We supply small flying toys to a large toy company that reopens our price every year. It wants a radio-controlled toy quadcopter whose four arms come off by hand, so that the craft packs into a small box and a broken arm can be replaced alone. It has no camera and carries nothing.

The users are children and parents with no tools to hand. They fly it indoors and in still air, hit walls, and land badly on hard floors. They must be able to take the arms off and put them back many times, and no way of fitting them may leave a craft that cannot fly. The cell comes out by hand for charging. Small lights help the pilot follow the craft in a dim room.

This is a cheap product. Every piece and every minute of assembly will come up in the next price talks, so whatever can be alike on all four arms should be.

| Need | Target or limit |
|---|---|
| Yearly volume | 100,000 |
| Size ready to fly, propellers turning | at most 320 × 320 × 80 mm |
| Longest piece when taken apart | at most 160 mm |
| Mass ready to fly | at most 150 g |
| Supply | one 3.7 V lithium cell, 11 W in hover |
| Hover on one charge | 10 minutes |
| Lift at full throttle | at least 1.5 times the weight |
| Pull to remove an arm | 10 to 20 N |
| Landing on one leg | 3.8 N, no damage |
| Sideways knock on a propeller | 20 N, no bent axle |
| Blocked propeller | power off within 1 s |

## Design

**What the limits ask**

The mass budget is 113 g, but thin-walled shells may bring it to about 129 g, so I load everything for 129 g. Each rotor then lifts 0.129 × 9.81 / 4 = 0.32 N in hover. Full throttle on a fresh cell gives about twice that, and I take 0.7 N. The landing load of 3.8 N is three times this weight, all on one leg.

A cell of 600 mAh holds 3.7 × 0.6 = 2.22 Wh. At 11 W that is 12 minutes to empty, or 10 minutes on 83 % of the charge. The propellers must therefore be large and slow.

**Large propellers in a small box**

| Choice | Taken | Also weighed | Why it loses |
|---|---|---|---|
| Propeller | 140 mm | 157 mm, the most that 320 mm allows with 5 mm between discs | with the same body and bumper, the arm grows to 162 mm |
| Drive | geared 6.4 to 1 | direct, 140 mm | the motor gives 0.75 × (2.2 − 0.15) = 1.5 mN m; hover needs about 3.7 |
| | | direct, 70 mm | half the diameter doubles the ideal power: about 20 W without gear losses, under 7 minutes |
| Plug | box, 16 × 8.6 mm | round tube, 8.6 mm, same wall | a third of the section modulus |

The rotor axes lie 102.5 mm from the centre and 145 mm from their neighbours, which leaves 5 mm between discs. Like turning directions sit on the diagonals, so the craft can yaw without rolling.

Each arm tapers past its rotor and bends down 31° as a landing leg. Its foot stands on a stub 5 mm long, so that the leg can end early enough for your 160 mm and still reach the floor. Along the diagonal its tip stands 17 mm beyond the disc and takes the knock. A flat wall met nose-on still touches the discs first, by about 5 mm. Separate legs would add four pieces and give no bumper.

**An arm that fits only where it belongs**

The plug slides 17 mm into a socket formed by both body shells. Its sides have 0.15 mm of play; ramps at nose and shoulder take it up at the end. Two barbs, 0.65 mm proud, snap behind leaves 0.9 mm thick in the lower shell. I estimate 15 N to pull an arm out.

A key under the plug lies 3.5 mm left or right of the middle, according to the rotor's direction. A wrong arm stops about 1 mm into the mouth. A right one is guided long before the contacts meet, in the last 3.6 mm.

A landing puts 3.8 × 117 = 445 N mm on the socket. Over about 15.6 mm between ramps, that is 32 N up at the mouth and 29 N down at the plug's nose. So two screws stand beside each mouth, besides two behind each socket. In the arm, toothed ribs, a peg and screws stop the two halves from sliding on each other.

**The drive**

A brushed coreless motor, 8.5 × 20 mm, stands upright with its shaft down. A 9-tooth brass pinion drives a 58-tooth gear of module 0.3.

| | Per rotor |
|---|---|
| Hover | about 3.7 mN m at 4,000 rpm |
| Full throttle at 3.7 V | 0.75 × (1.6 − 0.15) × 6.44 × 0.9 = 6.3 mN m |
| At the 2.2 A limit | 0.75 × 2.05 × 6.44 × 0.9 = 8.9 mN m |
| Tooth force at the limit | 8.9 / 8.7 = 1.0 N |

One carrier holds the motor and both bronze bushes, so the gear centres do not depend on how the shells close. The shaft is 2 mm steel. A 20 N knock, 10 mm above the upper bush, bends it at the middle of that bush with about 20 × 11 / 0.785 = 280 MPa, which quarter-hard 304 bears, as it yields at about 515 MPa. Annealed, it yields at about 205 MPa and would bend, so the shaft's drawing must name the temper.

**Pieces, materials, processes**

At 100,000 craft a year, each plastic piece earns its own mould. Shapes part in a straight pull, with draft and thin even walls.

| Piece | Count | Material | Process |
|---|---|---|---|
| Body top, body bottom, battery door | 1 each | ABS | injection moulded |
| Arm top | 4 | PP | injection moulded |
| Arm covers, propellers | 2 + 2 each | PP | injection moulded |
| Lens | 4 | PS | injection moulded |
| Foot | 4 | TPE | injection moulded |
| Carrier | 4 | PA6 | injection moulded |
| Main gear, adapter | 4 each | acetal | injection moulded |
| Rotor shaft | 4 | stainless steel 304 | cold formed from wire, knurled |
| Battery pad | 1 | foam | die cut |
| Flight board; plug and socket boards | 1; 4 + 4 | FR4 | etched, drilled, soldered |

PP takes the arms because they are bent and dropped; ABS gives the body stiffness. Only cover and propeller differ between the two kinds of arm shell and rotor.

Bought: motors in two directions of turning, pinions, bushes, lamps, cell, connectors, switch, and 44 screws of one thread in two lengths.

**Current and wires**

The flight board lies above the cell, with slots in the floor for air. Three wires run from it to each socket: plus, motor return and light return. Each way has two contacts of 2 A, against 2.2 A for the motor. In the arm, two leads go to the motor and two to the lamp. No wire crosses a turning joint.

The controller limits each motor to 2.2 A and stops all four after 0.3 s at that limit. Cell and board connectors hang on leads, so the mated pair comes out with the cell and is parted in the hand.

**Building and mending it**

1. Glue the foam pad into the bay. Pass the battery socket down through the bay's roof and screw the flight board into the lower shell. Set in the socket boards, plug in their wires and close the body.
2. Connect and fit the cell, then snap in the door.
3. For each arm, press bushes and motor into the carrier. Pass gear and shaft up from below and press on the adapter.
4. Fix this drive in the arm top, add plug board and lamp, and screw on the cover with lens and foot.
5. Screw on the propeller and plug in the arm.

A propeller comes off with one screw, an arm or the cell with none. The assembly is laid out with the arms 25 mm out of their sockets; sizes here are with them seated.

**Check against the brief**

| Target | Verdict |
|---|---|
| 100,000 a year | the processes suit it, but output is not shown: for 400,000 arm tops a year, cavities, cycle times and assembly time have to be worked out |
| 320 × 320 × 80 mm | met: 285 × 285 × 70 mm over the turning discs, 289 × 289 × 70 mm with the hoops named below |
| Longest piece 160 mm | met: 122 − 35 + 70 = 157 mm with the propeller turned along the arm, and 122 − 35 + 72 = 159 mm with the hoop named below. A leg 4 mm longer would miss it by 1 mm even without the hoop |
| 150 g | to be tested: 113 g budgeted, 129 g feared, and the hoops come on top |
| 3.7 V, 11 W | voltage met; power to be tested |
| 10 minutes | to be tested: 12 minutes to empty at 11 W, less with the hoops |
| Lift 1.5 times weight | to be tested: about 1.7 estimated at 3.7 V before the hoops' weight |
| Arm pull 10 to 20 N | to be tested: about 15 N estimated |
| Arms off and on many times, never wrongly | wrong fit blocked by the key, with 0.7 − 2 × 0.15 = 0.4 mm of overlap at worst; a child's push against it and wear of barbs, leaves and contacts to be tested |
| 3.8 N landing | to be tested |
| 20 N on a propeller | shaft met if quarter-hard, 280 against 515 MPa; carrier and pod to be tested |
| Blocked propeller, 1 s | missed at low throttle: below 2.2 × 0.63 / 3.7 = 37 % a blocked motor never reaches the limit, so the controller must also judge current against throttle. Above that, 0.3 s set in the controller; to be tested |
| Flown by children, into walls | missed: the blades lie open to flat walls, eyes and fingers |
| Cell out by hand | a fingernail frees the door's latch; effort and wear to be tested |
| Lights for a dim room | one lamp in each leg; how well the pilot sees them is to be tested |
| Cheap | not costed; piece prices and assembly minutes must be worked out before release |

Weak spots, all still open:
- The leg is soft. I estimate 16 mm of give at the foot in the worst landing, and the gear housing's underside is only 20.5 mm above the ground. That leaves 4.5 mm; if the housing strikes in the landing test, the leg needs a deeper section.
- Gears open below would let in hair and carpet fibre, and a child's hair could be wound in. So the arm cover has a closed floor under them, 0.8 mm thick and 1.2 mm clear of the motor's shaft. That keeps air from the motor, whose heat must be tested.
- Nothing rings the propellers. The leg tips protect them along the diagonals, but not against a flat wall met nose-on. The blades can also hit a child's eye or fingers, so each arm must carry a hoop round its propeller, at most 2 mm outside the disc. Its section and spokes have still to be designed. Its mass costs lift and hover time, which must be worked out again. Wall and air gap share those 2 mm, and neighbouring hoops pass 145 − 2 × 72 = 1 mm apart, so it must be tested that a knock presses no hoop into the blades.
- 44 screws are many for a cheap toy. They are the first thing to attack in a price round.
- Peak current is 8.9 A through a 9 A battery connector, which leaves almost no margin. Its heating must be measured at that current, and a larger connector fitted if it runs hot.

The model that follows does not yet have the hoops. They hold up its release, because they keep children from harm.

design.py (build123d, millimetres) builds the pieces and their assembly, and ends with product, the parts list, where each made piece names the folder of its shop programs. Its other words: bodies: what moves as one, the first standing still; joins: how the copies of a body hold; joints: a tree, each at 0 in the pose drawn; after: joints that move first; holds_by: the pair that keeps a setting, or hand, or load; stops: copies that meet at the end of a range; couples: gears, screws, belts and cables; cables: drawn only; order: each copy with the way it comes from, and how far; show: about six seconds of the product at work; limbs: a latch, tab or flap that bends as part of its piece; yearly: how many are made in a year; spec: the ratings, loads, sizes and flows of such a product; drives: what moves each axis; balances: it walks, flies, swims or balances. Part 1 of 2:

FILE: design.py
"""Toy quadcopter with four plug-in arms, geared brushed drives and one lithium cell."""

import math
from functools import cache

from build123d import *


UP, DOWN = 1, -1  # the two halves of a housing; heights count from the seam between them
SEAM_HEIGHT = 43.5  # above the floor
WALL, ARM_WALL = 0.9, 0.8  # the arms' PP fills thinner than the body's ABS
DRAFT = 1.0
RIB_DRAFT = 0.6
PLAY = 0.15

# Thread-forming screws, 1.4 mm, and their bosses
SCREW_D, SCREW_HEAD_D, SCREW_HEAD_H = 1.4, 2.66, 1.16
PILOT_D, CLEAR_D, WELL_D, BOSS_D = 1.1, 1.6, 3.0, 3.0
SHORT_SCREW, LONG_SCREW = 4, 6

# Arms, from the front left round to the rear left
ARM_ANGLES = (135, 45, -45, -135)
CLOCKWISE, ANTICLOCKWISE = 1, -1
ARM_HANDS = (CLOCKWISE, ANTICLOCKWISE, CLOCKWISE, ANTICLOCKWISE)
BLADE_ANGLES = (85, 95, 75, 90)  # of each propeller to its arm
ARM_TRAVEL = 25  # from seated to clear of the body
ARM_OUT = ARM_TRAVEL

# Body
FACE_R, FACE_W, WAIST_R = 67.5, 29, 42
BODY_HALF = 6.2
BODY_SIDES = {UP: (8, 1.6), DOWN: (24, 2.5)}  # slope of the hollow sides, edge radius
DOME_R = 36
DOME_H = 7
NOSE_R, NOSE_PROUD = 16, 0.7
LIP_H, LIP_T, LIP_ARC = 1.2, 0.7, 50
BODY_SCREW_X, BODY_SCREW_Y, BODY_SCREW_Z = -21.5, 12, -3.6  # from a socket face
MOUTH_SCREW_X, MOUTH_SCREW_Y = -3.7, 10.6  # two more beside each mouth, where a landing pries the shells apart
GRILLE_X, GRILLE_SLOTS, GRILLE_PITCH, GRILLE_L, GRILLE_W = 28, 4, 4, 30, 2.5  # beside and before the bay, for air to the board
FLOOR_Z = WALL - BODY_HALF
ROOT_Z = BODY_HALF - WALL / 2  # where ribs and bosses start in the wall
CORNER_X, CORNER_Y = (FACE_R + FACE_W / 2) / math.sqrt(2), (FACE_R - FACE_W / 2) / math.sqrt(2)
SIDE_R = (CORNER_Y**2 + (CORNER_X - WAIST_R) ** 2) / (2 * (CORNER_X - WAIST_R))

# Plug and socket; x runs outward from the socket face
PLUG_L, PLUG_W = 17, 16
PLUG_HALF = 4.3
BARB_X, BARB_L, BARB_PROUD = -11.6, 3, 0.65
BARB_Z, BARB_H = 2.2, 1.5  # high on the plug, so that the leaves bend over a long arm
LEAF_L, LEAF_T, LEAF_TOP, LEAF_BEND = 5, 0.9, 4.4, 4.2  # spring leaves of the socket: they hold an arm with 15 N
RAIL_Y, RAIL_W = 4.6, 0.8
KEY_Y, KEY_W, KEY_H = 3.5, 1.2, 0.7  # left or right by the rotor's hand
KEY_PLAY, KEY_FLARE = 0.1, 0.45  # in the groove that steers the plug from the mouth to the pins, and at its entry
RAMP_YS, RAMP_L, RAMP_LAND, RAMP_GRIP = (6.4, 7.4), 2.2, 1.5, 0.03  # ramps at nose and shoulder wedge the seated plug
GUSSET_YS, GUSSET_L = (6.5, 7.3), 13
TOOTH_XS, TOOTH_L, TOOTH_H = (-9.5, -3.5, 3.5), 3, 2  # on the gussets: the arm's halves cannot slide, and bend as one beam
PLUG_SCREW_X, PLUG_SCREW_Z = -6.5, -1.6
SOCKET_Y, SOCKET_Z = PLUG_W / 2 + PLAY, PLUG_HALF + PLAY
LEAF_X = BARB_X - 0.1

# Arm connector: three ways at the standard 2 mm pitch, each on two pins, one above the other
PITCH, PIN_SIDE, PIN_HOLE, PIN_TAIL = 2.0, 0.5, 0.8, 2.0
STRIP_H, STRIP_PROUD = 4.3, 2
STRIP_PLAY = 0.35  # in the plug's nose: makers' strips are up to 0.4 over their pitches
BAR_H, PIN_OUT = 2, 3.8
PCB_T = 0.8
CONTACT_W, CONTACT_H = 13.4, 6.4  # the small boards behind plug and pins
CONTACT_KEY = 2  # one corner is cut off, so that a board seats one way only
PLUG_WIRES = {"motor -": (-4.5, 1.3), "motor +": (4.5, 1.3), "light +": (-4.5, -1.3), "light -": (4.5, -1.3)}
SOCKET_WIRES = {"motor -": (4.5, 0), "+": (-4.5, 1.3), "light -": (-4.5, -1.3)}
PLUG_BOARD_X = -PLUG_L - STRIP_PROUD + STRIP_H
SOCKET_BOARD_X = -PLUG_L - STRIP_PROUD - 0.2 - BAR_H

# Arm: width, height above and depth below the seam, at even steps from the shoulder to just past the tip
ARM_L, ARM_STEP = 122, 18  # with the propeller turned along it, an arm is 157 long
ARM_WIDTHS = (26.2, 26.9, 27.3, 24.6, 21.2, 17.6, 14.0, 9.8)
ARM_HEIGHTS = (5.7, 8.0, 8.2, 6.7, 5.2, 4.6, 4.2, 3.6)
ARM_DEPTHS = (5.6, 6.0, 6.0, 5.0, 4.1, 3.8, 3.5, 3.2)
ARM_SIDES = {UP: (6, 0.36, 25), DOWN: (18, 0.5, 2)}  # slope of the sides, edge radius over height, lean of the tip
KNEE_X, KNEE_R, LEG_SLOPE = 44, 70, 31  # the taper bends down as a landing leg
AXIS_X = 35
TIP_CORNER = 0.9
PANEL_XS, PANEL_W, PANEL_DEPTH = (68, 103), 5, 0.3  # sunk in the leg's back
POD_R, POD_SLOPE, POD_EDGE, POD_BLEND = 13, 7, 2.2, 1.5
POD_TOP = 15.5
POD_SCREW_X = 43
POD_SCREW_Z = POD_TOP - 1.3
VENT_W, VENT_Y = 1.3, 4.6
MIDDLE_VENTS = ((14.6, 22.2), (51, 63))
SIDE_VENTS = ((18.8, 23), (50.2, 58.3))
PAN_R, PAN_MOTOR_R, PAN_Z, PAN_DRAFT = 11.2, 7, -23, 2  # round the gears, with a closed floor that meets the ground 2 before the motor's shaft
EAR_X, EAR_Y, EAR_Z = 16, 7.9, -3.2  # two screws clamp the carrier between the shells
LEG_SCREW_X, PEG_X, PEG_D, PEG_L = 110, 66, 1.6, 2.2
LED_D, LED_FLANGE_D, LED_FLANGE_H, LED_LEADS = 3, 3.8, 1, 4  # standard 3 mm lamp
LED_X, LED_RISE, LED_AIM = 80, 0.7, 50  # above the seam, and aimed down at the middle of the lens
LENS_X, LENS_L, LENS_W, LENS_RIM, LENS_DEPTH, LENS_WALL = 90, 26, 6.4, 0.8, 2.6, 0.85
LENS_BARB, LENS_BARB_L = 0.45, 4
JAW_GRIP = 0.04  # a side, of the ribs that hold LED and plug board while the arm is closed
FOOT_X, FOOT_D, FOOT_H = 117, 5.4, 3
FOOT_STEM_D, FOOT_STEM_L, FOOT_BARB_D, FOOT_BARB_L = 2.2, 2, 3, 1.5
FOOT_Z = FOOT_H - SEAM_HEIGHT

# Drive
MODULE, PINION_TEETH, GEAR_TEETH, SHIFT, BACKLASH = 0.3, 9, 58, 0.35, 0.12
DEDENDUM = 1.5  # in modules: deep roots, so that the tips stay clear when the centres close by 0.15
SWELL = 0.03  # the carrier is moulded short by half of what nylon grows between the two shafts
RATIO = GEAR_TEETH / PINION_TEETH
MOTOR_X = AXIS_X - MODULE * (PINION_TEETH + GEAR_TEETH) / 2 + SWELL
MOTOR_D, MOTOR_L, MOTOR_SHAFT_D, MOTOR_SHAFT_OUT, MOTOR_Z = 8.5, 20, 1.0, 5, -16  # standard 8520 can
PINION_L = 3.6
GEAR_Z, GEAR_W, GEAR_HUB_D, GEAR_HOLES, GEAR_HOLE_D, GEAR_HOLE_R = -20.2, 2.2, 3.7, 5, 3.8, 4.6
GEAR_WEB, GEAR_FLOOR, TOOTH_LEAD = 0.85, 1.2, 0.35  # the hub is closed below; the teeth are bevelled at the ends that meet first
SHAFT_D, SHAFT_END_D, SHAFT_L, GEAR_SEAT_L, ADAPTER_SEAT_L = 2, 1.9, 39.3, 5, 3.5
SHAFT_Z = GEAR_Z + GEAR_FLOOR
BUSH_D, BUSH_L, BUSH_BORE = 4, 2, 2.04
TUBE_D, TUBE_BORE, TUBE_Z, CARRIER_WALL = 5.4, 3.6, -12.5, 0.75
GRIP, RIB_GRIP, PINION_GRIP = 0.04, 0.2, 0.015  # interference under a knurl, on crush ribs, and of brass on steel
END_PLAY = 0.25  # at each bush; the nylon tube between them grows by 0.2 in damp air
ADAPTER_Z, ADAPTER_L, ADAPTER_AF, COLLAR_D, COLLAR_H = POD_TOP + END_PLAY, 8.4, 3.5, 4.6, 1

# Propeller, seen from above; y is the way that the blade at +x moves when it turns anticlockwise
PROP_R = 70  # as large as clears its neighbours by 5 mm; blades of 75 would strike each other
PROP_TOP, HUB_D, HUB_L = 26.5, 6, 9.3
BLADE_OUTLINE = ((65, 4.2, 7), (PROP_R + 0.5, -6.3, 1.6), (23.5, -16.2, 14), (6, -6.7, 8))  # x, y, corner radius
BLADE_STEP = 12
BLADE_ROWS = (  # leading edge, trailing edge, pitch angle, thickness
    (8.5, -8.5, 0, 1.8),
    (8.0, -13.0, 15, 1.25),
    (7.6, -17.0, 20, 1.0),
    (7.2, -15.6, 20, 0.95),
    (6.6, -13.0, 18.5, 0.9),
    (6.0, -10.4, 17, 0.9),
    (5.4, -8.0, 15, 0.9),
)
CAMBER, BLADE_EDGE = 0.055, 0.5
PROP_SCREW_Z = PROP_TOP - 1.4

# Battery bay and door
CELL_L, CELL_W, CELL_T, CELL_Y = 42, 25, 8, 3  # standard 802540 pouch with its protection board
BAY_HALF, BAY_REAR, BAY_TOP, CELL_Z, DOOR_T = 13.3, -30.5, -2.8, -13, 1.2
CELL_REAR = CELL_Y - CELL_L / 2
BAY_FRONT = CELL_Y + CELL_L / 2 + 0.3
DOOR_Z = CELL_Z - DOOR_T
BELLY_WALL = 1.2  # outside the bay's roof line, with its draft
BELLY_HALF, BELLY_ENDS = BAY_HALF + BELLY_WALL, (BAY_REAR - BELLY_WALL, BAY_FRONT + BELLY_WALL)
KNUCKLE_R, KNUCKLE_L, KNUCKLE_OUT, HINGE_PLAY = 2.1, 3.2, 0.8, 0.2
STUB_D, STUB_L, LUG_T, LUG_BAR = 2.2, 1.1, 1.1, 1.2  # the door's two stubs click into springy stirrups
HINGE_X, HINGE_Z = BELLY_HALF + KNUCKLE_R + 0.4, DOOR_Z + KNUCKLE_R
DOOR_SWING = 187  # until it lies on the body's underside
LATCH_W, LATCH_T, LATCH_BARB, LATCH_GAP, LATCH_BEND = 10, 1.4, 0.75, 1.1, 4.4
LATCH_X = -BAY_HALF - PLAY  # its face toward the door
HOOD_T = 1.2  # of the wall that carries the latch and stops it
LATCH_ROOT_Z, LATCH_LEDGE_Z, LATCH_TIP_Z = -1.25, DOOR_Z - 0.2, DOOR_Z - 2
HORN_X, HORN_Y, HORN_D, GUARD_Z = -16.4, 7.4, 1.9, LATCH_TIP_Z - 0.5  # two guards beside the latch's tip
GUARD_XS, GUARD_W = (-10.4, -9.2), 14  # and a ridge on the door before it: a nail reaches the tip, a fingertip does not
PAD_L, PAD_W, PAD_T, PAD_CORNER = 18, 8, 3, 1.5  # squeezed to 2.2; it gives 0.7 more as the cell swells

# The cell's plug and the board's socket both hang on leads. They lie mated behind the cell, and come out with it
POWER_GRIP, POWER_W, POWER_T, POWER_LEAD = 7, 6, 4, 1.2
POWER_Y, POWER_Z = BAY_REAR + POWER_T / 2 + 0.2, CELL_Z + POWER_W / 2
LEAD_X, LEAD_Y, LEAD_HOLE = 5, -20.9, 1.2  # where the socket's leads leave the board

# Flight board
BOARD_Z, BOARD_HALF_X, BOARD_FRONT, BOARD_REAR = 0.5, 21, 20, -22.6
BOARD_SCREWS = [(x, y) for y in (BOARD_FRONT - 3, BOARD_REAR + 3) for x in (-17.6, 17.6)]
HARNESS_X, HARNESS_Y, HARNESS_DEPTH, HARNESS_H = 14.8, 10.2, 6.7, 4.3  # standard EH sockets, mouths at the board's edges
HARNESS_PITCH, HARNESS_HOLE = 2.5, 0.95
HARNESS_PLACES = [(-HARNESS_X, HARNESS_Y), (HARNESS_X, HARNESS_Y), (HARNESS_X, -HARNESS_Y), (-HARNESS_X, -HARNESS_Y)]
SWITCH_X, SWITCH_L, SWITCH_W, SWITCH_H, SWITCH_TRAVEL = 18, 8.6, 4.4, 4.5, 2
SWITCH_LEGS, SWITCH_PIN_HOLE, SWITCH_LEG_HOLE = 4.1, 0.9, 1.5
AERIAL_AT = (5, 18)

ON_TOP, HANGING = (Align.CENTER, Align.CENTER, Align.MIN), (Align.CENTER, Align.CENTER, Align.MAX)


def tan(degrees):
    return math.tan(math.radians(degrees))


def post(x, y, root, tip, d, draft=RIB_DRAFT):
    """A round boss or cored hole along z, d across at its tip and wider toward its root."""
    length = abs(tip - root)
    plane = Plane((x, y, root), x_dir=(0.6, 0.8, 0), z_dir=(0, 0, tip - root))
    if not draft:
        return Solid.make_cylinder(d / 2, length, plane)
    return Solid.make_cone(d / 2 + length * tan(draft), d / 2, length, plane)


def rib(xs, ys, root, tip, draft=RIB_DRAFT):
    """A rib or pocket along z that spans xs and ys at its tip and is wider toward its root."""
    grow = abs(tip - root) * tan(draft)
    with BuildPart() as block:
        with BuildSketch(Plane.XY.offset(root)) as foot:
            with Locations((sum(xs) / 2, sum(ys) / 2)):
                Rectangle(abs(xs[1] - xs[0]) + 2 * grow, abs(ys[1] - ys[0]) + 2 * grow)
        face = foot.sketch.face()
        extrude(face if tip > root else -face, amount=abs(tip - root), taper=draft)
    return block.part


def both(*ys):
    """A span across and its mirror image."""
    return [ys, tuple(-y for y in ys)]


def prism(plane, points, half):
    """An outline in a plane, run to both sides of it."""
    with BuildPart() as block:
        with BuildSketch(plane):
            with BuildLine():
                Polyline(*points, close=True)
            make_face()
        extrude(amount=half, both=True)
    return block.part


def drafted(points, root, tip):
    """A rib along z that has this outline at its tip and is wider toward its root."""
    with BuildPart() as block:
        with BuildSketch(Plane.XY.offset(tip)) as outline:
            with BuildLine():
                Polyline(*points, close=True)
            make_face()
        face = outline.sketch.face()
        extrude(face if face.normal_at().Z * (root - tip) > 0 else -face, amount=abs(root - tip), taper=-RIB_DRAFT)
    return block.part


def board_key(board_x, y_side, z_side):
    """The wedge in one corner of a contact board's slot, which only the board's cut corner clears."""
    y, z, leg = CONTACT_W / 2 + 0.6, PLUG_HALF - ARM_WALL / 2, CONTACT_KEY - 0.2
    foot = CONTACT_W / 2 + CONTACT_H / 2 - leg
    corner = [(foot - z, z), (y, foot - y), (y, z)]
    return prism(Plane.YZ.offset(board_x), [(y_side * a, z_side * b) for a, b in corner], PCB_T / 2 + 0.3)


# ---------------------------------------------------------------- body

SOCKETS = [Rot(0, 0, angle) * Pos(FACE_R, 0, 0) for angle in ARM_ANGLES]
BODY_SCREWS = [(socket * Pos(x, way * y)).position for x, y in ((BODY_SCREW_X, BODY_SCREW_Y), (MOUTH_SCREW_X, MOUTH_SCREW_Y)) for socket in SOCKETS for way in (-1, 1)]


@cache
def hull(side, inset=0):
    """One half of the body as a solid, or with an inset the room in it."""
    slope, edge = BODY_SIDES[side]
    start, height = -inset, BODY_HALF - inset
    side_r = SIDE_R + inset / math.cos(math.radians(slope))
    with BuildPart() as half:
        with BuildSketch(Plane.XY.offset(start)):
            Circle(FACE_R + 10)
        extrude(amount=height - start)
        with Locations((0, 0, -2)), PolarLocations(WAIST_R + SIDE_R, 4):
            Cone(side_r - 2 * tan(slope), side_r + 8 * tan(slope), 10, align=ON_TOP, mode=Mode.SUBTRACT)
        fillet(half.faces().sort_by(Axis.Z)[-1].edges().sort_by(SortBy.LENGTH)[-4:], edge - inset)
        with BuildSketch(Plane.XY.offset(start)):  # the four socket faces
            Rectangle(2 * (FACE_R - inset), 2 * (FACE_R - inset), rotation=45)
        extrude(amount=2 * BODY_HALF, taper=DRAFT, mode=Mode.INTERSECT)
        if not inset:
            add(post(0, WAIST_R + NOSE_PROUD - NOSE_R, 0, 5, 2 * (NOSE_R - 5 * tan(slope + 13)), slope + 13))
        if side == UP:
            sphere_r = (DOME_R**2 + DOME_H**2) / (2 * DOME_H)
            with Locations((0, 0, BODY_HALF + DOME_H - sphere_r)):
                Sphere(sphere_r - inset, arc_size1=math.degrees(math.asin((sphere_r - DOME_H - 1.5) / (sphere_r - inset))), align=None)
    return half.part if side == UP else mirror(half.part, Plane.XY, mode=Mode.PRIVATE)


@cache
def mouths(side):
    """The four socket mouths in one shell, with the ways for the barbs or the keys."""
    cuts = []
    for socket, hand in zip(SOCKETS, ARM_HANDS):
        mouth = rib((-WALL - 0.4, 1), (-SOCKET_Y, SOCKET_Y), -side, side * SOCKET_Z)
        if side == UP:
            way = rib((-WALL - 0.2, 0.7), (-SOCKET_Y - BARB_PROUD, SOCKET_Y + BARB_PROUD), -1, BARB_Z + BARB_H + 0.3)
        else:
            entry = [(0.7, KEY_W / 2 + KEY_FLARE), (-3, KEY_W / 2 + KEY_PLAY - 0.02)]
            way = drafted([(x, hand * KEY_Y + y) for x, y in entry + [(x, -y) for x, y in reversed(entry)]], -1, FLOOR_Z)
        cuts += [socket * mouth, socket * way]
    return cuts


def rails(side):
    """The two rails of one socket half that carry the plug in, and the two ramps that wedge its nose."""
    top_x, seat_z = RAMP_LAND + 0.3 - PLUG_L, side * (PLUG_HALF - RAMP_GRIP)
    slope = prism(Plane.XZ, [(-PLUG_L - 1, seat_z), (top_x, seat_z), (top_x + 2 * RAMP_L, seat_z + side), (top_x + 2 * RAMP_L, side * 7), (-PLUG_L - 1, side * 7)], 20)
    ramps = [rib((-PLUG_L, top_x + RAMP_L - 0.3), ys, side * ROOT_Z, side * 4) & slope for ys in both(RAMP_YS[0], SOCKET_Y + 0.2)]
    return ramps + [rib((-PLUG_L, -WALL / 2), ys, side * ROOT_Z, side * SOCKET_Z) for ys in both(RAIL_Y - RAIL_W / 2, RAIL_Y + RAIL_W / 2)]


def mouth_ties():
    """Ribs in the upper shell from the two bosses beside a mouth to the walls, and across the roof between them."""
    x, y = MOUTH_SCREW_X, MOUTH_SCREW_Y
    ties = [rib((x, -WALL / 2), ys, ROOT_Z, 0.5) for ys in both(y - 0.35, y + 0.35)]
    mid_wall = SOCKETS[0].inverse() * hull(UP, WALL / 2)
    ties += [rib((x - 0.35, x + 0.35), ys, BODY_HALF, 0.5) & mid_wall for ys in both(y, FACE_W / 2 - WALL + 0.1)]
    return ties + [rib((x - 0.35, x + 0.35), (-y, y), ROOT_Z, SOCKET_Z + 0.1)]


def make_body_top():
    board_x = (SOCKET_BOARD_X - PCB_T - 0.9, SOCKET_BOARD_X + 0.9)
    keepers = [rib(board_x, ys, ROOT_Z, CONTACT_H / 2 + 0.1) for ys in both(5.4, 6.2)]
    fittings = rails(UP) + keepers + mouth_ties()
    with BuildPart() as shell:
        add(hull(UP))
        add(hull(UP, WALL), mode=Mode.SUBTRACT)
        with Locations(*SOCKETS):
            add(fittings)
        add(mouths(UP), mode=Mode.SUBTRACT)
        add([post(at.X, at.Y, ROOT_Z, BODY_SCREW_Z + WALL, 2 * SCREW_D, DRAFT) for at in BODY_SCREWS])
        add([post(at.X, at.Y, BODY_SCREW_Z, BODY_SCREW_Z + SHORT_SCREW, PILOT_D, 0) for at in BODY_SCREWS], mode=Mode.SUBTRACT)
        add([post(at.X, at.Y, BODY_SCREW_Z + SHORT_SCREW, BODY_HALF - 2, PILOT_D - 0.1) for at in BODY_SCREWS], mode=Mode.SUBTRACT)
    return shell.part


@cache
def bay(inset=0):
    """The pocket for the cell, open below; with an inset, that far out into its walls."""
    return rib((-BAY_HALF - inset, BAY_HALF + inset), (BAY_REAR - inset, BAY_FRONT + inset), CELL_Z - 1, BAY_TOP + inset, DRAFT)


@cache
def socket_fittings(hand):
    """Spring leaves, guides and board holders of one socket in the lower shell."""
    slot_x = (SOCKET_BOARD_X - PCB_T - 0.1, SOCKET_BOARD_X + 0.1)
    slot_y = CONTACT_W / 2 + 0.1
    top_x, seat_y, back_y = RAMP_LAND + 0.3 - PLUG_L, PLUG_W / 2 - 2 * RAMP_GRIP, SOCKET_Y + LEAF_T
    guide = [(-PLUG_L, seat_y), (top_x, seat_y), (LEAF_X - 1.6, SOCKET_Y + 0.3), (LEAF_X - 1.6, back_y), (-PLUG_L, back_y)]
    groove_y = KEY_Y - KEY_W / 2 - KEY_PLAY
    with BuildPart() as fittings:
        add([rib((slot_x[0] - WALL, slot_x[1] + WALL), ys, -ROOT_Z, 1) for ys in both(slot_y - 1, slot_y + WALL)])
        add(rib(slot_x, (-slot_y, slot_y), 2, -CONTACT_H / 2), mode=Mode.SUBTRACT)
        add(board_key(sum(slot_x) / 2, 1, DOWN) & rib(slot_x, (slot_y - 1, slot_y + 1), -ROOT_Z, 0))
        add([rib((LEAF_X, LEAF_X + LEAF_L), ys, -ROOT_Z, LEAF_TOP) for ys in both(SOCKET_Y, back_y)])
        add([drafted([(x, way * y) for x, y in guide], -ROOT_Z, -1.5) for way in (1, -1)])
        add(rails(DOWN))
        add(rib((-PLUG_L, -WALL / 2), (hand * (groove_y - RAIL_W), hand * groove_y), -ROOT_Z, -SOCKET_Z))  # with one rail, the key's groove
        add([rib((MOUTH_SCREW_X, -WALL / 2), ys, -ROOT_Z + 0.4, BODY_SCREW_Z + WALL) for ys in both(MOUTH_SCREW_Y - 1.8, MOUTH_SCREW_Y + 1.2)])
    return fittings.part


def lip():
    """The tongue inside one hollow side that locates the upper shell; its arc is centred on the origin."""
    r = SIDE_R + WALL + LIP_H * tan(BODY_SIDES[UP][0]) + PLAY
    with BuildPart() as tongue:
        with BuildSketch(Plane.XZ.rotated((0, 0, 180 - LIP_ARC / 2))):
            with BuildLine():
                Polyline((r, LIP_H), (r + LIP_T, LIP_H), (r + LIP_T + 0.1, -3.2), (r - 0.67, 0), (r - 0.03, 0), close=True)
            make_face()
        revolve(axis=Axis.Z, revolution_arc=LIP_ARC)
    return tongue.part


KNUCKLE_ENDS = [(y + way * KNUCKLE_OUT, way) for y, way in zip(BELLY_ENDS, (-1, 1))]  # outer face, and the way that it looks
LUG_FACES = [(y + way * HINGE_PLAY, way) for y, way in KNUCKLE_ENDS]
EYE_R = STUB_D / 2 + 0.1


def lug(y, way):
    """One stirrup of the door's hinge, still solid, with a lead-in for the stub."""
    half = EYE_R + LUG_BAR
    with BuildPart() as stirrup:
        add(rib((HINGE_X - half, HINGE_X + half), (y, y + way * LUG_T), -ROOT_Z, HINGE_Z - half))
        chamfer(stirrup.edges().group_by(Axis.Z)[0].sort_by(Axis.Y)[0 if way > 0 else -1], 0.5)
    return stirrup.part


def lug_eye(y, way):
    """The opening in a stirrup: round below, it runs up through the floor, where the core reaches in."""
    rise = FLOOR_Z + 0.5 - HINGE_Z
    with BuildPart() as eye:
        with BuildSketch(Plane.XZ.offset(-y - way * LUG_T / 2)):
            with BuildLine():
                sides = [(HINGE_X + k * EYE_R, HINGE_Z) for k in (-1, 1)]
                ThreePointArc(sides[0], (HINGE_X, HINGE_Z - EYE_R), sides[1])
                Polyline(sides[1], *[(HINGE_X + k * (EYE_R + rise * tan(RIB_DRAFT)), HINGE_Z + rise) for k in (1, -1)], sides[0])
            make_face()
        extrude(amount=LUG_T, both=True)
        add(rib((0, 40), (y - way * 0.05, y + way * (LUG_T + 0.05)), FLOOR_Z + 1, HINGE_Z - EYE_R - 0.1, 2), mode=Mode.INTERSECT)
    return eye.part


LATCH_ROOT_X = LATCH_X - (LATCH_ROOT_Z - LATCH_LEDGE_Z) * tan(RIB_DRAFT)
HOOD_X = LATCH_ROOT_X - LATCH_T - LATCH_GAP  # the wall behind the latch, which stops it


def latch_width():
    return rib((HOOD_X, 0), (-LATCH_W / 2, LATCH_W / 2), 1, LATCH_TIP_Z - 1)


@cache
def latch_room():
    """The room round the latch, open below and to the bay."""
    return rib((HOOD_X, 1.2 - BAY_HALF), (-LATCH_W / 2 - LATCH_GAP, LATCH_W / 2 + LATCH_GAP), LATCH_TIP_Z - 1, LATCH_ROOT_Z)


def latch():
    """A spring tab with a square ledge under the door's edge; a fingernail pushes its tip outward."""
    top, tip_x = LATCH_ROOT_Z + WALL - 0.2, LATCH_X + LATCH_BARB
    face = [(LATCH_ROOT_X, top), (LATCH_X, LATCH_LEDGE_Z), (tip_x, LATCH_LEDGE_Z), (tip_x, LATCH_LEDGE_Z - 0.4), (LATCH_X, LATCH_TIP_Z)]
    return prism(Plane.XZ, [*face, (LATCH_X - LATCH_T + 0.03, LATCH_TIP_Z), (LATCH_ROOT_X - LATCH_T, top)], LATCH_W) & latch_width()


def make_body_bottom():
    hood_y = LATCH_W / 2 + LATCH_GAP + WALL
    wells = [post(at.X, at.Y, -BODY_HALF, BODY_SCREW_Z + WALL, WELL_D + 2 * WALL - 0.2) & hull(DOWN, WALL / 2) for at in BODY_SCREWS]
    fittings = [socket * socket_fittings(hand) for socket, hand in zip(SOCKETS, ARM_HANDS)]
    with BuildPart() as shell:
        add(hull(DOWN))
        add(hull(DOWN, WALL), mode=Mode.SUBTRACT)
        with PolarLocations(WAIST_R + SIDE_R, 4):
            add(lip())
        add(fittings)
        add(mouths(DOWN), mode=Mode.SUBTRACT)

        # battery bay: a tub above the floor and a belly below it
        add(bay(WALL) & rib((-40, 40), (-40, 40), -ROOT_Z, 0, 0))
        add(rib((-BELLY_HALF, BELLY_HALF), BELLY_ENDS, -ROOT_Z, CELL_Z, DRAFT))
        add(rib((HOOD_X - HOOD_T, 0.2 - BAY_HALF - WALL), (-hood_y, hood_y), -ROOT_Z, LATCH_ROOT_Z + WALL))
        add(rib((HOOD_X - HOOD_T, -BAY_HALF), (-hood_y - 0.1, hood_y + 0.1), -ROOT_Z, CELL_Z, DRAFT))
        add([post(HORN_X, y, -ROOT_Z, GUARD_Z, HORN_D, DRAFT) for y in (HORN_Y, -HORN_Y)])
        add([bay(), latch_room()], mode=Mode.SUBTRACT)
        add(latch())
        with BuildSketch(Plane.XY.offset(BAY_TOP - 0.5)):
            with Locations((0, CELL_Y - 0.5)), GridLocations(0, 24.5, 1, 2):
                RectangleRounded(22, 15, 2)
        extrude(amount=2, mode=Mode.SUBTRACT)
        add([rib(xs, (CELL_REAR - 1.5, CELL_REAR - 0.3), BAY_TOP + 0.3, CELL_Z + CELL_T / 2) for xs in both(10, BAY_HALF + 0.4)])

        # a fork that grips the socket's leads and bears the board beside them, and the way for the socket
        add(rib((LEAD_X - 2.5, LEAD_X + 2.6), (LEAD_Y - POWER_LEAD / 2 - 1.2, LEAD_Y + POWER_LEAD / 2 + 1.2), BAY_TOP + WALL / 2, BOARD_Z))
        add(rib((0, LEAD_X + 1.8), (LEAD_Y - POWER_LEAD / 2, LEAD_Y + POWER_LEAD / 2), BOARD_Z + 1, BAY_TOP - 0.5), mode=Mode.SUBTRACT)
        add(rib((-10, LEAD_X - 3), (BAY_REAR + 2, CELL_REAR - 1.5), 0, BAY_TOP - 0.5), mode=Mode.SUBTRACT)

        # the door's hinge: two stirrups, and a saddle over each knuckle
        add([lug(y, way) for y, way in LUG_FACES])
        add([lug_eye(y, way) for y, way in LUG_FACES], mode=Mode.SUBTRACT)
        add([rib((BELLY_HALF - 0.4, HINGE_X + 0.4), (y - way * 1.8, y - way * 2.6), -ROOT_Z, HINGE_Z + KNUCKLE_R + PLAY) for y, way in KNUCKLE_ENDS])

        # screw wells, board posts, the slot for the switch and the grilles
        add(wells)
        add([post(at.X, at.Y, -BODY_HALF - 1, BODY_SCREW_Z, WELL_D) for at in BODY_SCREWS], mode=Mode.SUBTRACT)
        add([post(at.X, at.Y, -BODY_HALF, 0, CLEAR_D, 0) for at in BODY_SCREWS], mode=Mode.SUBTRACT)
        add([post(x, y, -ROOT_Z, BOARD_Z, BOSS_D) for x, y in BOARD_SCREWS])
        add([post(x, y, BOARD_Z, FLOOR_Z + 1, PILOT_D, 0) for x, y in BOARD_SCREWS], mode=Mode.SUBTRACT)
        with BuildSketch(Plane.XY.offset(-BODY_HALF - 1)):
            with Locations((SWITCH_X, 0)):
                RectangleRounded(2.5, SWITCH_TRAVEL + 3, 0.5)
            with GridLocations(2 * GRILLE_X, 0, 2, 1), GridLocations(GRILLE_PITCH, 0, GRILLE_SLOTS, 1):
                SlotOverall(GRILLE_L, GRILLE_W, rotation=90)
            with Locations((0, BELLY_ENDS[1] + 1.5 * GRILLE_PITCH)), GridLocations(0, GRILLE_PITCH, 1, 2):
                SlotOverall(2 * BAY_HALF, GRILLE_W)
        extrude(amount=WALL + 1.5, mode=Mode.SUBTRACT)
    return shell.part


def stub(y, way):
    """One pivot of the door; the upper half of its end is bevelled, and wedges the stirrup aside."""
    end = y + way * STUB_L
    with BuildPart() as pivot:
        with BuildSketch(Plane((HINGE_X, y, HINGE_Z), z_dir=(0, way, 0))):
            Circle(STUB_D / 2)
        extrude(amount=STUB_L)
        split(bisect_by=Plane((HINGE_X, end, HINGE_Z), z_dir=(0, -way, -tan(30))))
    return pivot.part


def make_battery_door():
    with BuildPart() as door:
        with BuildSketch(Plane.XY.offset(DOOR_Z)) as plate:
            with Locations((0, sum(BELLY_ENDS) / 2)):
                Rectangle(2 * BELLY_HALF, BELLY_ENDS[1] - BELLY_ENDS[0])
            fillet(plate.vertices().group_by(Axis.X)[0], 1)
            for y, way in KNUCKLE_ENDS:  # straps to the knuckles
                with Locations((HINGE_X, y - way * KNUCKLE_L)):
                    Rectangle(2 * KNUCKLE_R, 2 * KNUCKLE_L, align=(Align.MAX, Align.CENTER))
            with Locations((-BAY_HALF, 0)):  # notch for the latch
                Rectangle(3, LATCH_W + 2 * LATCH_GAP, align=(Align.MAX, Align.CENTER), mode=Mode.SUBTRACT)
            with Locations((0, CELL_Y)), GridLocations(5, 24, 4, 2):
                SlotOverall(15, 2.4, rotation=90, mode=Mode.SUBTRACT)
        extrude(amount=DOOR_T)
        for y, way in KNUCKLE_ENDS:
            with BuildSketch(Plane.XZ.offset(way * KNUCKLE_L / 2 - y)):
                with Locations((HINGE_X, HINGE_Z)):
                    Circle(KNUCKLE_R)
                    Rectangle(KNUCKLE_R, KNUCKLE_R, align=(Align.MAX, Align.MAX))
            extrude(amount=KNUCKLE_L / 2, both=True)
        add([stub(y, way) for y, way in KNUCKLE_ENDS])
        add(rib(GUARD_XS, (-GUARD_W / 2, GUARD_W / 2), DOOR_Z, GUARD_Z, 2))
    return door.part


def make_battery_pad():
    with BuildPart() as pad:
        with BuildSketch():
            RectangleRounded(PAD_L, PAD_W, PAD_CORNER)
        extrude(amount=PAD_T)
    return pad.part


# ---------------------------------------------------------------- arm shells

KNEE_END_X = KNEE_X + KNEE_R * math.sin(math.radians(LEG_SLOPE))


def seam(x):
    """Height of the arm's seam: level, then round the knee, then straight down the leg."""
    bent = min(max(x, KNEE_X), KNEE_END_X) - KNEE_X
    return math.sqrt(KNEE_R**2 - bent**2) - KNEE_R - max(x - KNEE_END_X, 0) * tan(LEG_SLOPE)


def row(values, x):
    """A column of the arm's table at x, on a smooth curve through its rows."""
    values = [2 * values[0] - values[1], *values, 2 * values[-1] - values[-2]]
    k = min(max(int(x / ARM_STEP), 0), len(values) - 4)
    t, (a, b, c, d) = x / ARM_STEP - k, values[k : k + 4]
    return b + t * (c - a + t * (2 * a - 5 * b + 4 * c - d + t * (3 * (b - c) + d - a))) / 2


def skin_z(side, x):
    """Height of the arm's back or underside."""
    return seam(x) + side * row(ARM_HEIGHTS if side == UP else ARM_DEPTHS, x)


def arm_section(side, x, inset):
    """The arm's half section at x, with sloped sides and round edges; it runs on past the seam."""
    slope, roundness, _ = ARM_SIDES[side]
    full = abs(skin_z(side, x) - seam(x))
    height = full - inset * math.hypot(1, skin_z(side, x + 0.5) - skin_z(side, x - 0.5))
    half = row(ARM_WIDTHS, x) / 2 - inset / math.cos(math.radians(slope))
    right = [(half - h * tan(slope), seam(x) + side * h) for h in (-5, height)]
    with BuildSketch(Plane.YZ.offset(x)) as section:
        with BuildLine():
            Polyline(*right, *[(-y, z) for y, z in reversed(right)], close=True)
        make_face()
        fillet(section.vertices().group_by(Axis.Y)[-1 if side == UP else 0], roundness * full - 0.85 * inset)
    return section.sketch.face()


@cache
def seam_side(side):
    """All that lies above or below the arm's seam."""
    middle = (KNEE_X + KNEE_END_X) / 2
    with BuildPart() as region:
        with BuildSketch(Plane.XZ):
            with BuildLine():
                ThreePointArc(*[(x, seam(x)) for x in (KNEE_X, middle, KNEE_END_X)])
                Polyline((KNEE_END_X, seam(KNEE_END_X)), (170, seam(170)), (170, side * 120), (-60, side * 120), (-60, 0), (KNEE_X, 0))
            make_face()
        extrude(amount=60, both=True)
    return region.part


def pear(gear_r, motor_r):
    """The outline round the gear and the motor beside it."""
    sine = (gear_r - motor_r) / (AXIS_X - MOTOR_X)
    ends = [(x - r * sine, r * math.sqrt(1 - sine**2)) for x, r in ((AXIS_X, gear_r), (MOTOR_X, motor_r))]
    mirrored = [(x, -y) for x, y in ends]
    with BuildSketch() as outline:
        with BuildLine():
            ThreePointArc(mirrored[0], (AXIS_X + gear_r, 0), ends[0])
            Line(*ends)
            ThreePointArc(ends[1], (MOTOR_X - motor_r, 0), mirrored[1])
            Line(*reversed(mirrored))
        make_face()
    return outline.sketch.face()


@cache
def arm_form(side, inset=0):
    """One half of the arm with its plug and its pod or gear pan, or with an inset the room in it."""
    lean = ARM_SIDES[side][2]
    tip = ARM_L - inset / math.cos(math.radians(lean))
    ends = [(inset + h * tan(DRAFT), side * h) for h in (-70, 70)] + [(tip - h * tan(lean), seam(ARM_L) + side * h) for h in (60, -15)]
    plug_y = PLUG_W / 2 - inset
    sections = [arm_section(side, -2 + k * (7 * ARM_STEP + 6) / 16, inset) for k in range(17)]
    with BuildPart() as plug:
        add(rib((inset - PLUG_L + 0.07, 4), (0.07 - plug_y, plug_y - 0.07), -side * 4, side * (PLUG_HALF - inset), DRAFT))
        if not inset:
            outer = plug.edges().group_by(Axis.Z)[-1 if side == UP else 0]
            chamfer(outer.sort_by(Axis.X)[0], 0.5)
            chamfer(plug.edges().filter_by(lambda e: e.center().X < 1 - PLUG_L and e.length > 5 and abs(e.center().Y) > 5), 0.4)
    with BuildPart() as barrel:
        if side == UP:
            r = POD_R - inset
            with BuildSketch(Plane.XZ.shift_origin((AXIS_X, 0, 0))) as profile:
                with BuildLine():
                    Polyline((0, 3), (r, 3), (r - (POD_TOP - inset - 3) * tan(POD_SLOPE), POD_TOP - inset), (0, POD_TOP - inset), close=True)
                make_face()
                fillet(profile.vertices().group_by(Axis.Y)[-1].sort_by(Axis.X)[-1], POD_EDGE - inset)
            revolve(axis=Axis((AXIS_X, 0, 0), (0, 0, 1)))
        else:
            extrude(-(Pos(0, 0, -3) * pear(PAN_R - inset, PAN_MOTOR_R - inset)), amount=-3 - PAN_Z - inset, taper=PAN_DRAFT)
            if not inset:
                fillet(barrel.edges().group_by(Axis.Z)[0], 0.4)
    with BuildPart() as form:
        loft(sections)
        add(prism(Plane.XZ, ends, 30), mode=Mode.INTERSECT)
        if not inset:
            rim = form.faces().sort_by(Axis.X)[-1].edges()
            fillet(rim.sort_by(Axis.Z)[1:] if side == UP else rim.sort_by(Axis.Z)[:-1], TIP_CORNER)
        add([plug.part, barrel.part])
        if side == UP and not inset:
            fillet([edge for edge in form.edges(Select.NEW) if edge.center().X > AXIS_X - POD_R - 1 and edge.center().Z > 4], POD_BLEND)
    return form.part


def board_slot(side):
    """The ribs in one half of the plug that hold the plug board: they grip it in the top, and lead it in in the cover."""
    play = 0.01 - JAW_GRIP if side == UP else 0.1
    faces = (PLUG_BOARD_X - play, PLUG_BOARD_X + PCB_T + play)
    spans = ((ARM_WALL / 2 - PLUG_L, faces[0]), (faces[1], faces[1] + ARM_WALL))
    root, flare = side * (PLUG_HALF - ARM_WALL / 2), 0.4
    lead_in = [(faces[0] - flare, -side * 0.1), (faces[1] + flare, -side * 0.1), (faces[1] - 0.1, side), (faces[0] + 0.1, side)]
    with BuildPart() as slot:
        add([rib(xs, ys, root, 0) for xs in spans for ys in both(CONTACT_W / 2 - 0.9, PLUG_W / 2 - ARM_WALL / 2)])
        add(prism(Plane.XZ, lead_in, PLUG_W), mode=Mode.SUBTRACT)
        add([rib((faces[0] - 0.4, faces[1] + 0.4), ys, root, side * CONTACT_H / 2) for ys in both(3.6, 4.4)])
        if side == UP:
            add(board_key(PLUG_BOARD_X + PCB_T / 2, 1, UP))
    return slot.solids()


@cache
def connector_window(side):
    return rib((-PLUG_L - 1, ARM_WALL + 0.2 - PLUG_L), (-1.5 * PITCH - STRIP_PLAY, 1.5 * PITCH + STRIP_PLAY), -side, side * (PITCH + STRIP_PLAY))


LEG_SCREW_Z = round(skin_z(DOWN, LEG_SCREW_X) + 1.8, 1)
EAR_SCREWS = [(EAR_X, y, EAR_Z - WALL) for y in (EAR_Y, -EAR_Y)]
LEG_SCREW, PLUG_SCREW = (LEG_SCREW_X, 0, LEG_SCREW_Z), (PLUG_SCREW_X, 0, PLUG_SCREW_Z)
COVER_SCREWS = [*EAR_SCREWS, LEG_SCREW, PLUG_SCREW]
PEG_Z = round(seam(PEG_X), 1)
LENS_SLOPE = math.degrees(math.atan((skin_z(DOWN, LENS_X - 10) - skin_z(DOWN, LENS_X + 10)) / 20))
LENS_PLACE = Pos(LENS_X, 0, skin_z(DOWN, LENS_X)) * Rot(0, LENS_SLOPE, 0) * Pos(0, 0, ARM_WALL + 0.05)
LED_PLACE = Pos(LED_X, 0, seam(LED_X) + LED_RISE) * Rot(0, LED_AIM, 0)  # it shines along x


def light_ribs():
    """Two ribs that bear on the lens's flange; two jaws that grip the LED's flange, and a fin between them that aims it."""
    z, jaw_y = seam(LED_X), LED_FLANGE_D / 2 - JAW_GRIP + 0.01
    barrel = LED_FLANGE_H + (LED_FLANGE_D - LED_D) / 2 * tan(LED_AIM + 3)
    outline = ((0, -0.6), (0, LED_FLANGE_D / 2), (LED_FLANGE_H, LED_FLANGE_D / 2), (barrel, LED_D / 2), (3.6, LED_D / 2))
    seat = [(at.X, at.Z) for at in ((LED_PLACE * Pos(along, 0, up)).position for along, up in outline)]
    fin = prism(Plane.XZ, [*seat, (seat[-1][0] + 0.3, z + 8), (seat[0][0] - 0.3, z + 8)], 1) & rib((0, ARM_L), (-0.35, 0.35), z + 9, z - 2, 0.5)
    with BuildPart() as ribs:
        for ys in both(LENS_W / 2 - 0.9, LENS_W / 2 - 0.2):
            add(rib((LENS_X + 2, LENS_X + 6), ys, seam(LENS_X) + 10, seam(LENS_X) - 8, 0.5))
        for ys in both(jaw_y, jaw_y + 0.7):
            add(rib((LED_X - 1, LED_X + 2), ys, z + 8, z - 0.7, 0.5))
        split(bisect_by=Plane(LENS_PLACE).offset(LENS_WALL + 0.05))
    return [*ribs.solids(), fin]


def gussets(side):
    """Two ribs that carry the plug's side walls on through the shoulder."""
    start, full = PLUG_BOARD_X + PCB_T + ARM_WALL / 2, TOOTH_XS[-1] + TOOTH_L
    slope = prism(Plane.XZ, [(start, 0), (full, 0), (GUSSET_L, side * 6), (GUSSET_L, side * 9), (start, side * 9)], 20)
    return [rib((start + 0.2, 20), ys, side * 10, -side) & slope for ys in both(*GUSSET_YS)]


def gusset_teeth(ys, extra=0):
    """The teeth on the cover's gussets or, a little deeper, their gaps in the top's; the flanks wedge as the screws draw."""
    flank = lambda z: TOOTH_L / 2 - z * tan(3)
    tooth = [(way * flank(z), z) for way, z in ((-1, -0.3), (1, -0.3), (1, TOOTH_H + extra), (-1, TOOTH_H + extra))]
    return [prism(Plane.XZ.offset(-sum(span) / 2), [(at + x, z) for x, z in tooth], abs(span[1] - span[0]) / 2) for at in TOOTH_XS for span in both(*ys)]


def shoulder_ramps(side):
    """The ramps at the plug's root that wedge it in the mouth: two on each half's back, and two on the cover's sides."""
    start, top = -RAMP_LAND - RAMP_L, SOCKET_Z + RAMP_GRIP
    ramp = [(start, side * (PLUG_HALF - 0.1)), (-RAMP_LAND, side * top), (0.4, side * top), (0.4, side * (PLUG_HALF - 0.1))]
    ramps = [prism(Plane.XZ.offset(-sum(ys) / 2), ramp, abs(ys[1] - ys[0]) / 2) for ys in both(*RAMP_YS)]
    if side == DOWN:
        wide, inside = SOCKET_Y + RAMP_GRIP + 0.01, PLUG_W / 2 - ARM_WALL / 2
        flank = [(start, inside), (start, PLUG_W / 2 - 0.15), (-RAMP_LAND, wide), (0.4, wide), (0.4, inside)]
        ramps += [drafted([(x, way * y) for x, y in flank], 0, 0.8 - PLUG_HALF) for way in (1, -1)]
    return ramps


def leg_panel(grow, depth):
    """The long panel in the leg's back, so much wider all round, from that far under the skin upward."""
    start, end = PANEL_XS[0] - 3, PANEL_XS[1] + 3
    floor = [(x, skin_z(UP, x) - depth) for x in (start + k * (end - start) / 8 for k in range(9))]
    with BuildPart() as panel:
        with BuildSketch(Plane.XZ):
            with BuildLine():
                Spline(*floor)
                Polyline(floor[-1], (end, 10), (start, 10), floor[0])
            make_face()
        extrude(amount=PANEL_W, both=True)
        with BuildSketch(Plane.XY.offset(20)):
            with Locations((sum(PANEL_XS) / 2, 0)):
                RectangleRounded(PANEL_XS[1] - PANEL_XS[0] + 2 * grow, PANEL_W + 2 * grow, 2 + grow)
        extrude(amount=-60, mode=Mode.INTERSECT)
    return panel.part


@cache
def barb_reliefs():
    """The shallow grooves in the plug's sides through which the core reaches the barbs."""
    return [rib((BARB_X - BARB_L - 0.2, BARB_X + 0.2), ys, -1, BARB_Z) for ys in both(PLUG_W / 2 - 0.12, PLUG_W / 2 + 1.5)]


def make_arm_top():
    side_y, barb_y = PLUG_W / 2 - 0.05, PLUG_W / 2 + BARB_PROUD
    barb = [(BARB_X, side_y - 0.4), (BARB_X, side_y), (BARB_X - 0.5, barb_y), (BARB_X - BARB_L + 1.4, barb_y), (BARB_X - BARB_L, side_y), (BARB_X - BARB_L, side_y - 0.4)]
    bosses = [post(x, y, 10, EAR_Z + WALL, BOSS_D) for x, y, _ in EAR_SCREWS] + [post(x, y, z + 10, z + WALL, BOSS_D) for x, y, z in (LEG_SCREW, PLUG_SCREW)]
    bosses += [post(PEG_X, 0, 10, PEG_Z, BOSS_D), *light_ribs(), *gussets(UP), leg_panel(ARM_WALL, PANEL_DEPTH + ARM_WALL / math.cos(math.radians(LEG_SLOPE)))]
    bosses += [rib((MOTOR_X + 3, MOTOR_X + 3.6), (-2.6, 2.6), POD_TOP, MOTOR_Z + MOTOR_L + PLAY)]  # keeps the motor in its sleeve
    with BuildPart() as shell:
        add(arm_form(UP))
        add(seam_side(UP), mode=Mode.INTERSECT)
        add(shoulder_ramps(UP))
        add(arm_form(UP, ARM_WALL), mode=Mode.SUBTRACT)
        add([boss & arm_form(UP, ARM_WALL / 2) for boss in bosses] + board_slot(UP))
        add(gusset_teeth((GUSSET_YS[0] - 0.5, PLUG_W / 2 - ARM_WALL - 0.05), 0.2)[:4] + gusset_teeth((GUSSET_YS[0] - 0.5, GUSSET_YS[1] + 0.5), 0.2)[4:], mode=Mode.SUBTRACT)
        add(barb_reliefs(), mode=Mode.SUBTRACT)
        add([prism(Plane.XY.offset(BARB_Z + BARB_H / 2), [(x, way * y) for x, y in barb], BARB_H / 2) for way in (1, -1)])
        add([connector_window(UP), leg_panel(0, PANEL_DEPTH)], mode=Mode.SUBTRACT)

        # the pod: pilot for the carrier's nose, and its sunk screw
        add(post(POD_SCREW_X, 0, POD_TOP, POD_SCREW_Z - WALL, 2 * WELL_D) & arm_form(UP, ARM_WALL / 2))
        add([post(POD_SCREW_X, 0, POD_TOP + 1, POD_SCREW_Z, WELL_D - 0.1), post(POD_SCREW_X, 0, POD_TOP, 10, CLEAR_D, 0)], mode=Mode.SUBTRACT)
        add(post(AXIS_X, 0, POD_TOP + 1, POD_TOP - 2, TUBE_D + 0.2, 0), mode=Mode.SUBTRACT)

        add([post(x, y, z, z + (LONG_SCREW + 1.5 if y else SHORT_SCREW + 0.6), PILOT_D, 0) for x, y, z in COVER_SCREWS], mode=Mode.SUBTRACT)
        add([post(PEG_X, 0, PEG_Z - 1, PEG_Z + PEG_L + 1.5, PEG_D + 0.06, 0), post(PEG_X, 0, PEG_Z - 0.1, PEG_Z + 0.3, PEG_D + 0.06, 30)], mode=Mode.SUBTRACT)
        with BuildSketch(Plane.XY.offset(-2)):
            for spans, ys in ((MIDDLE_VENTS, [0]), (SIDE_VENTS, [VENT_Y, -VENT_Y])):
                for start, end in spans:
                    with Locations(*[((start + end) / 2, y) for y in ys]):
                        SlotOverall(end - start, VENT_W)
        extrude(amount=12, mode=Mode.SUBTRACT)
    return shell.part

def arm_cover(hand):
    bosses = [post(x, y, z - 5, z + WALL, WELL_D + 2 * ARM_WALL) for x, y, z in COVER_SCREWS]
    bosses += [post(PEG_X, 0, PEG_Z - 10, PEG_Z, PEG_D + 0.4), *gussets(DOWN)]
    key = [(0.5, KEY_W / 2), (2.5 - PLUG_L, KEY_W / 2), (1 - PLUG_L, 0.25)]  # pointed at its nose
    with BuildPart() as cover:
        add(arm_form(DOWN))
        add(seam_side(DOWN), mode=Mode.INTERSECT)
        add(post(FOOT_X, 0, seam(FOOT_X) - 1.5, FOOT_Z, FOOT_D - 0.4, 3))
        add(drafted([(x, hand * KEY_Y + y) for x, y in key + [(x, -y) for x, y in reversed(key)]], ARM_WALL / 2 - PLUG_HALF, -PLUG_HALF - KEY_H))
        add(shoulder_ramps(DOWN))
        add(arm_form(DOWN, ARM_WALL), mode=Mode.SUBTRACT)
        add([boss & arm_form(DOWN, ARM_WALL / 2) for boss in bosses] + board_slot(DOWN))
        add(gusset_teeth((GUSSET_YS[0], PLUG_W / 2 - ARM_WALL - 0.1)))
        add([post(PEG_X, 0, PEG_Z, PEG_Z + PEG_L - 0.5, PEG_D, 0), post(PEG_X, 0, PEG_Z + PEG_L - 0.5, PEG_Z + PEG_L, PEG_D - tan(30), 30)])
        add(connector_window(DOWN), mode=Mode.SUBTRACT)
        add([post(x, y, z - 5, z, WELL_D) for x, y, z in COVER_SCREWS], mode=Mode.SUBTRACT)
        add([post(x, y, z - 1, z + 2, CLEAR_D, 0) for x, y, z in COVER_SCREWS], mode=Mode.SUBTRACT)
        add([post(FOOT_X, 0, FOOT_Z - 1, seam(FOOT_X), FOOT_STEM_D, 0), post(FOOT_X, 0, seam(FOOT_X), FOOT_Z + FOOT_STEM_L, FOOT_BARB_D + 0.2)], mode=Mode.SUBTRACT)
        with BuildSketch(Plane.XY.offset(seam(LENS_X) - 20)):  # window for the light
            with Locations((LENS_X + 0.2, 0)):
                RectangleRounded(LENS_L * math.cos(math.radians(LENS_SLOPE)) + 0.9, LENS_W + 2 * PLAY, 1.5)
        extrude(amount=30, mode=Mode.SUBTRACT)
    return cover.part


def make_arm_cover_cw():
    return arm_cover(CLOCKWISE)


def make_arm_cover_ccw():
    return arm_cover(ANTICLOCKWISE)


LENS_BARB_Z = -ARM_WALL - 0.15


def lens_notches():
    """The gaps in the lens's flange through which the core reaches the barbs."""
    return [rib((-LENS_BARB_L / 2 - 0.2, LENS_BARB_L / 2 + 0.2), ys, LENS_WALL + 1, LENS_BARB_Z, 0) for ys in both(LENS_W / 2, LENS_W / 2 + 2)]


def make_lens():
    """A blister that clicks into the cover's window; its flange lies on z = 0, inside the cover."""
    side_y, barb_y = LENS_W / 2, LENS_W / 2 + LENS_BARB
    barb = [(side_y - 0.3, LENS_BARB_Z), (barb_y, LENS_BARB_Z), (barb_y, LENS_BARB_Z - 0.2), (side_y, 0.75 - LENS_DEPTH), (side_y - 0.3, 0.75 - LENS_DEPTH)]
    with BuildPart() as lens:
        with BuildSketch():
            RectangleRounded(LENS_L + 2 * LENS_RIM, LENS_W + 2 * LENS_RIM, 2.5)
        extrude(amount=LENS_WALL)
        with BuildSketch():
            RectangleRounded(LENS_L, LENS_W, 2)
        extrude(amount=-LENS_DEPTH)
        fillet(lens.edges().group_by(Axis.Z)[0], 0.7)
        with BuildSketch(Plane.XY.offset(LENS_WALL)):
            RectangleRounded(LENS_L - 2 * LENS_WALL, LENS_W - 2 * LENS_WALL, 1.1)
        extrude(amount=-LENS_DEPTH, mode=Mode.SUBTRACT)
        add(lens_notches(), mode=Mode.SUBTRACT)
        add([prism(Plane.YZ, [(way * y, z) for y, z in barb], LENS_BARB_L / 2) for way in (1, -1)])
    return lens.part


def make_foot():
    """Stands on z = 0; the barb is pushed through the leg's tip."""
    with BuildPart() as foot:
        Cone(FOOT_D / 2 - 0.3, FOOT_D / 2, FOOT_H, align=ON_TOP)
        fillet(foot.edges().group_by(Axis.Z)[0], 1.4)
        Cylinder(FOOT_STEM_D / 2, FOOT_H + FOOT_STEM_L, align=ON_TOP)
        with Locations((0, 0, FOOT_H + FOOT_STEM_L)):
            Cone(FOOT_BARB_D / 2, FOOT_STEM_D / 2 - 0.2, FOOT_BARB_L, align=ON_TOP)
    return foot.part


# ---------------------------------------------------------------- drive

POST_PILOT_Z = POD_SCREW_Z - SHORT_SCREW - 1.5


def sleeve_slit():
    return rib((MOTOR_X - MOTOR_D, MOTOR_X), (-1.5, 1.5), EAR_Z + 2, MOTOR_Z)


def make_carrier():
    """Holds the motor and both bushes; built in the arm's frame and parted at the underside of its ears."""
    top, floor = EAR_Z + WALL, MOTOR_Z - WALL
    sleeve_d = MOTOR_D + 0.06 + 2 * CARRIER_WALL
    tube_root_d = TUBE_D + 2 * (POD_TOP - EAR_Z) * tan(RIB_DRAFT)
    with BuildPart() as carrier:
        add([post(AXIS_X, 0, EAR_Z, POD_TOP, TUBE_D), post(AXIS_X, 0, EAR_Z, TUBE_Z, tube_root_d - 2 * (EAR_Z - TUBE_Z) * tan(1.2), 1.2)])
        add([post(MOTOR_X, 0, EAR_Z, floor, sleeve_d), post(POD_SCREW_X, 0, EAR_Z, POD_SCREW_Z - WALL, 2 * SCREW_D)])
        web = [(MOTOR_X, EAR_Z), (AXIS_X, EAR_Z), (AXIS_X, TUBE_Z), (AXIS_X - TUBE_D / 2, TUBE_Z), (MOTOR_X + MOTOR_D / 2, floor), (MOTOR_X, floor)]
        add(rib((MOTOR_X, AXIS_X), (-0.45, 0.45), EAR_Z, floor) & prism(Plane.XZ, web, 2))
        add(rib((AXIS_X, POD_SCREW_X), (-0.3, 0.3), EAR_Z, 9))
        with BuildSketch(Plane.XY.offset(EAR_Z)):
            with Locations((MOTOR_X, 0)):
                Circle(sleeve_d / 2 + 0.3)
            for start, end in (((MOTOR_X, 0), (AXIS_X, 0)), ((MOTOR_X, 0), (EAR_X, EAR_Y)), ((MOTOR_X, 0), (EAR_X, -EAR_Y))):
                SlotCenterPoint(tuple((a + b) / 2 for a, b in zip(start, end)), end, 4)
        extrude(amount=WALL)
        add([post(EAR_X, y, EAR_Z - 1, top + 1, CLEAR_D, 0) for y in (EAR_Y, -EAR_Y)], mode=Mode.SUBTRACT)

        # split sleeve for the 8520 can: a drafted bore with straight gripping ribs, and a floor to stop on
        add([post(MOTOR_X, 0, top + 1, MOTOR_Z, MOTOR_D + 0.06), post(MOTOR_X, 0, top, floor - 1, 5, 0)], mode=Mode.SUBTRACT)
        with Locations((MOTOR_X, 0, MOTOR_Z)):
            for grip, count, start, spread in ((GRIP, 3, -72, 216), (2 * RIB_GRIP - GRIP, 2, 144, 144)):  # three ribs locate the can, two beside the slit press it
                with PolarLocations((MOTOR_D - grip) / 2 + 0.3, count, start, spread):
                    add(post(0, 0, 0, top - MOTOR_Z - 1, 0.6, 0))
        add(sleeve_slit(), mode=Mode.SUBTRACT)

        # bush seats with lead-ins and crush ribs, and the bore between them
        for mouth, way in ((POD_TOP, DOWN), (TUBE_Z, UP)):
            add(post(AXIS_X, 0, mouth, mouth + way * BUSH_L, BUSH_D + 0.06, 0), mode=Mode.SUBTRACT)
            add(post(AXIS_X, 0, mouth, mouth + way * 0.3, BUSH_D + 0.06, 25), mode=Mode.SUBTRACT)
            with Locations((AXIS_X, 0, mouth)), PolarLocations((BUSH_D - RIB_GRIP) / 2 + 0.25, 6):
                add(post(0, 0, way * BUSH_L, way * 0.4, 0.5, 0))
            add(post(AXIS_X, 0, mouth, (POD_TOP + TUBE_Z) / 2, TUBE_BORE - 0.2), mode=Mode.SUBTRACT)
        add([post(POD_SCREW_X, 0, POD_TOP, POST_PILOT_Z, PILOT_D, 0), post(POD_SCREW_X, 0, EAR_Z - 1, POST_PILOT_Z, PILOT_D + 0.2)], mode=Mode.SUBTRACT)
    return carrier.part


def toothed(teeth, shift, thinning):
    """An involute outline of 20 degrees, with a tooth on +x."""
    pitch_r, pressure = MODULE * teeth / 2, math.radians(20)
    base_r, tip_r, root_r = pitch_r * math.cos(pressure), pitch_r + MODULE * (1 + shift), pitch_r - MODULE * (DEDENDUM - shift)
    involute = lambda angle: math.tan(angle) - angle
    half = lambda r: (math.pi / 2 + 2 * shift * math.tan(pressure)) / teeth - thinning / (2 * pitch_r) + involute(pressure) - involute(math.acos(min(base_r / r, 1)))
    polar = lambda r, angle: (r * math.cos(angle), r * math.sin(angle))
    start_r, step = max(base_r, root_r), 2 * math.pi / teeth
    radii = (start_r, (start_r + tip_r) / 2, tip_r)
    edges = []
    for at in (k * step for k in range(teeth)):
        for way in (-1, 1):
            edges.append(Edge.make_three_point_arc(*[polar(r, at + way * half(r)) for r in radii]))
            if root_r < start_r:
                edges.append(Edge.make_line(*[polar(r, at + way * half(root_r)) for r in (root_r, start_r)]))
        edges.append(Edge.make_line(polar(tip_r, at - half(tip_r)), polar(tip_r, at + half(tip_r))))
        edges.append(Edge.make_line(polar(root_r, at + half(root_r)), polar(root_r, at + step - half(root_r))))
    return Face(Wire(edges))


def tooth_bevel(teeth, shift, back, end):
    """What is left of a wheel between two heights when the tips of its teeth are bevelled at that end."""
    tip_d = MODULE * (teeth + 2 + 2 * shift)
    return post(0, 0, back, end, tip_d - 2 * TOOTH_LEAD, 45)


HUB_TOP = TUBE_Z - END_PLAY - GEAR_Z  # the thrust face
GEAR_RIM_R = MODULE * (GEAR_TEETH / 2 - DEDENDUM - SHIFT) - GEAR_WEB
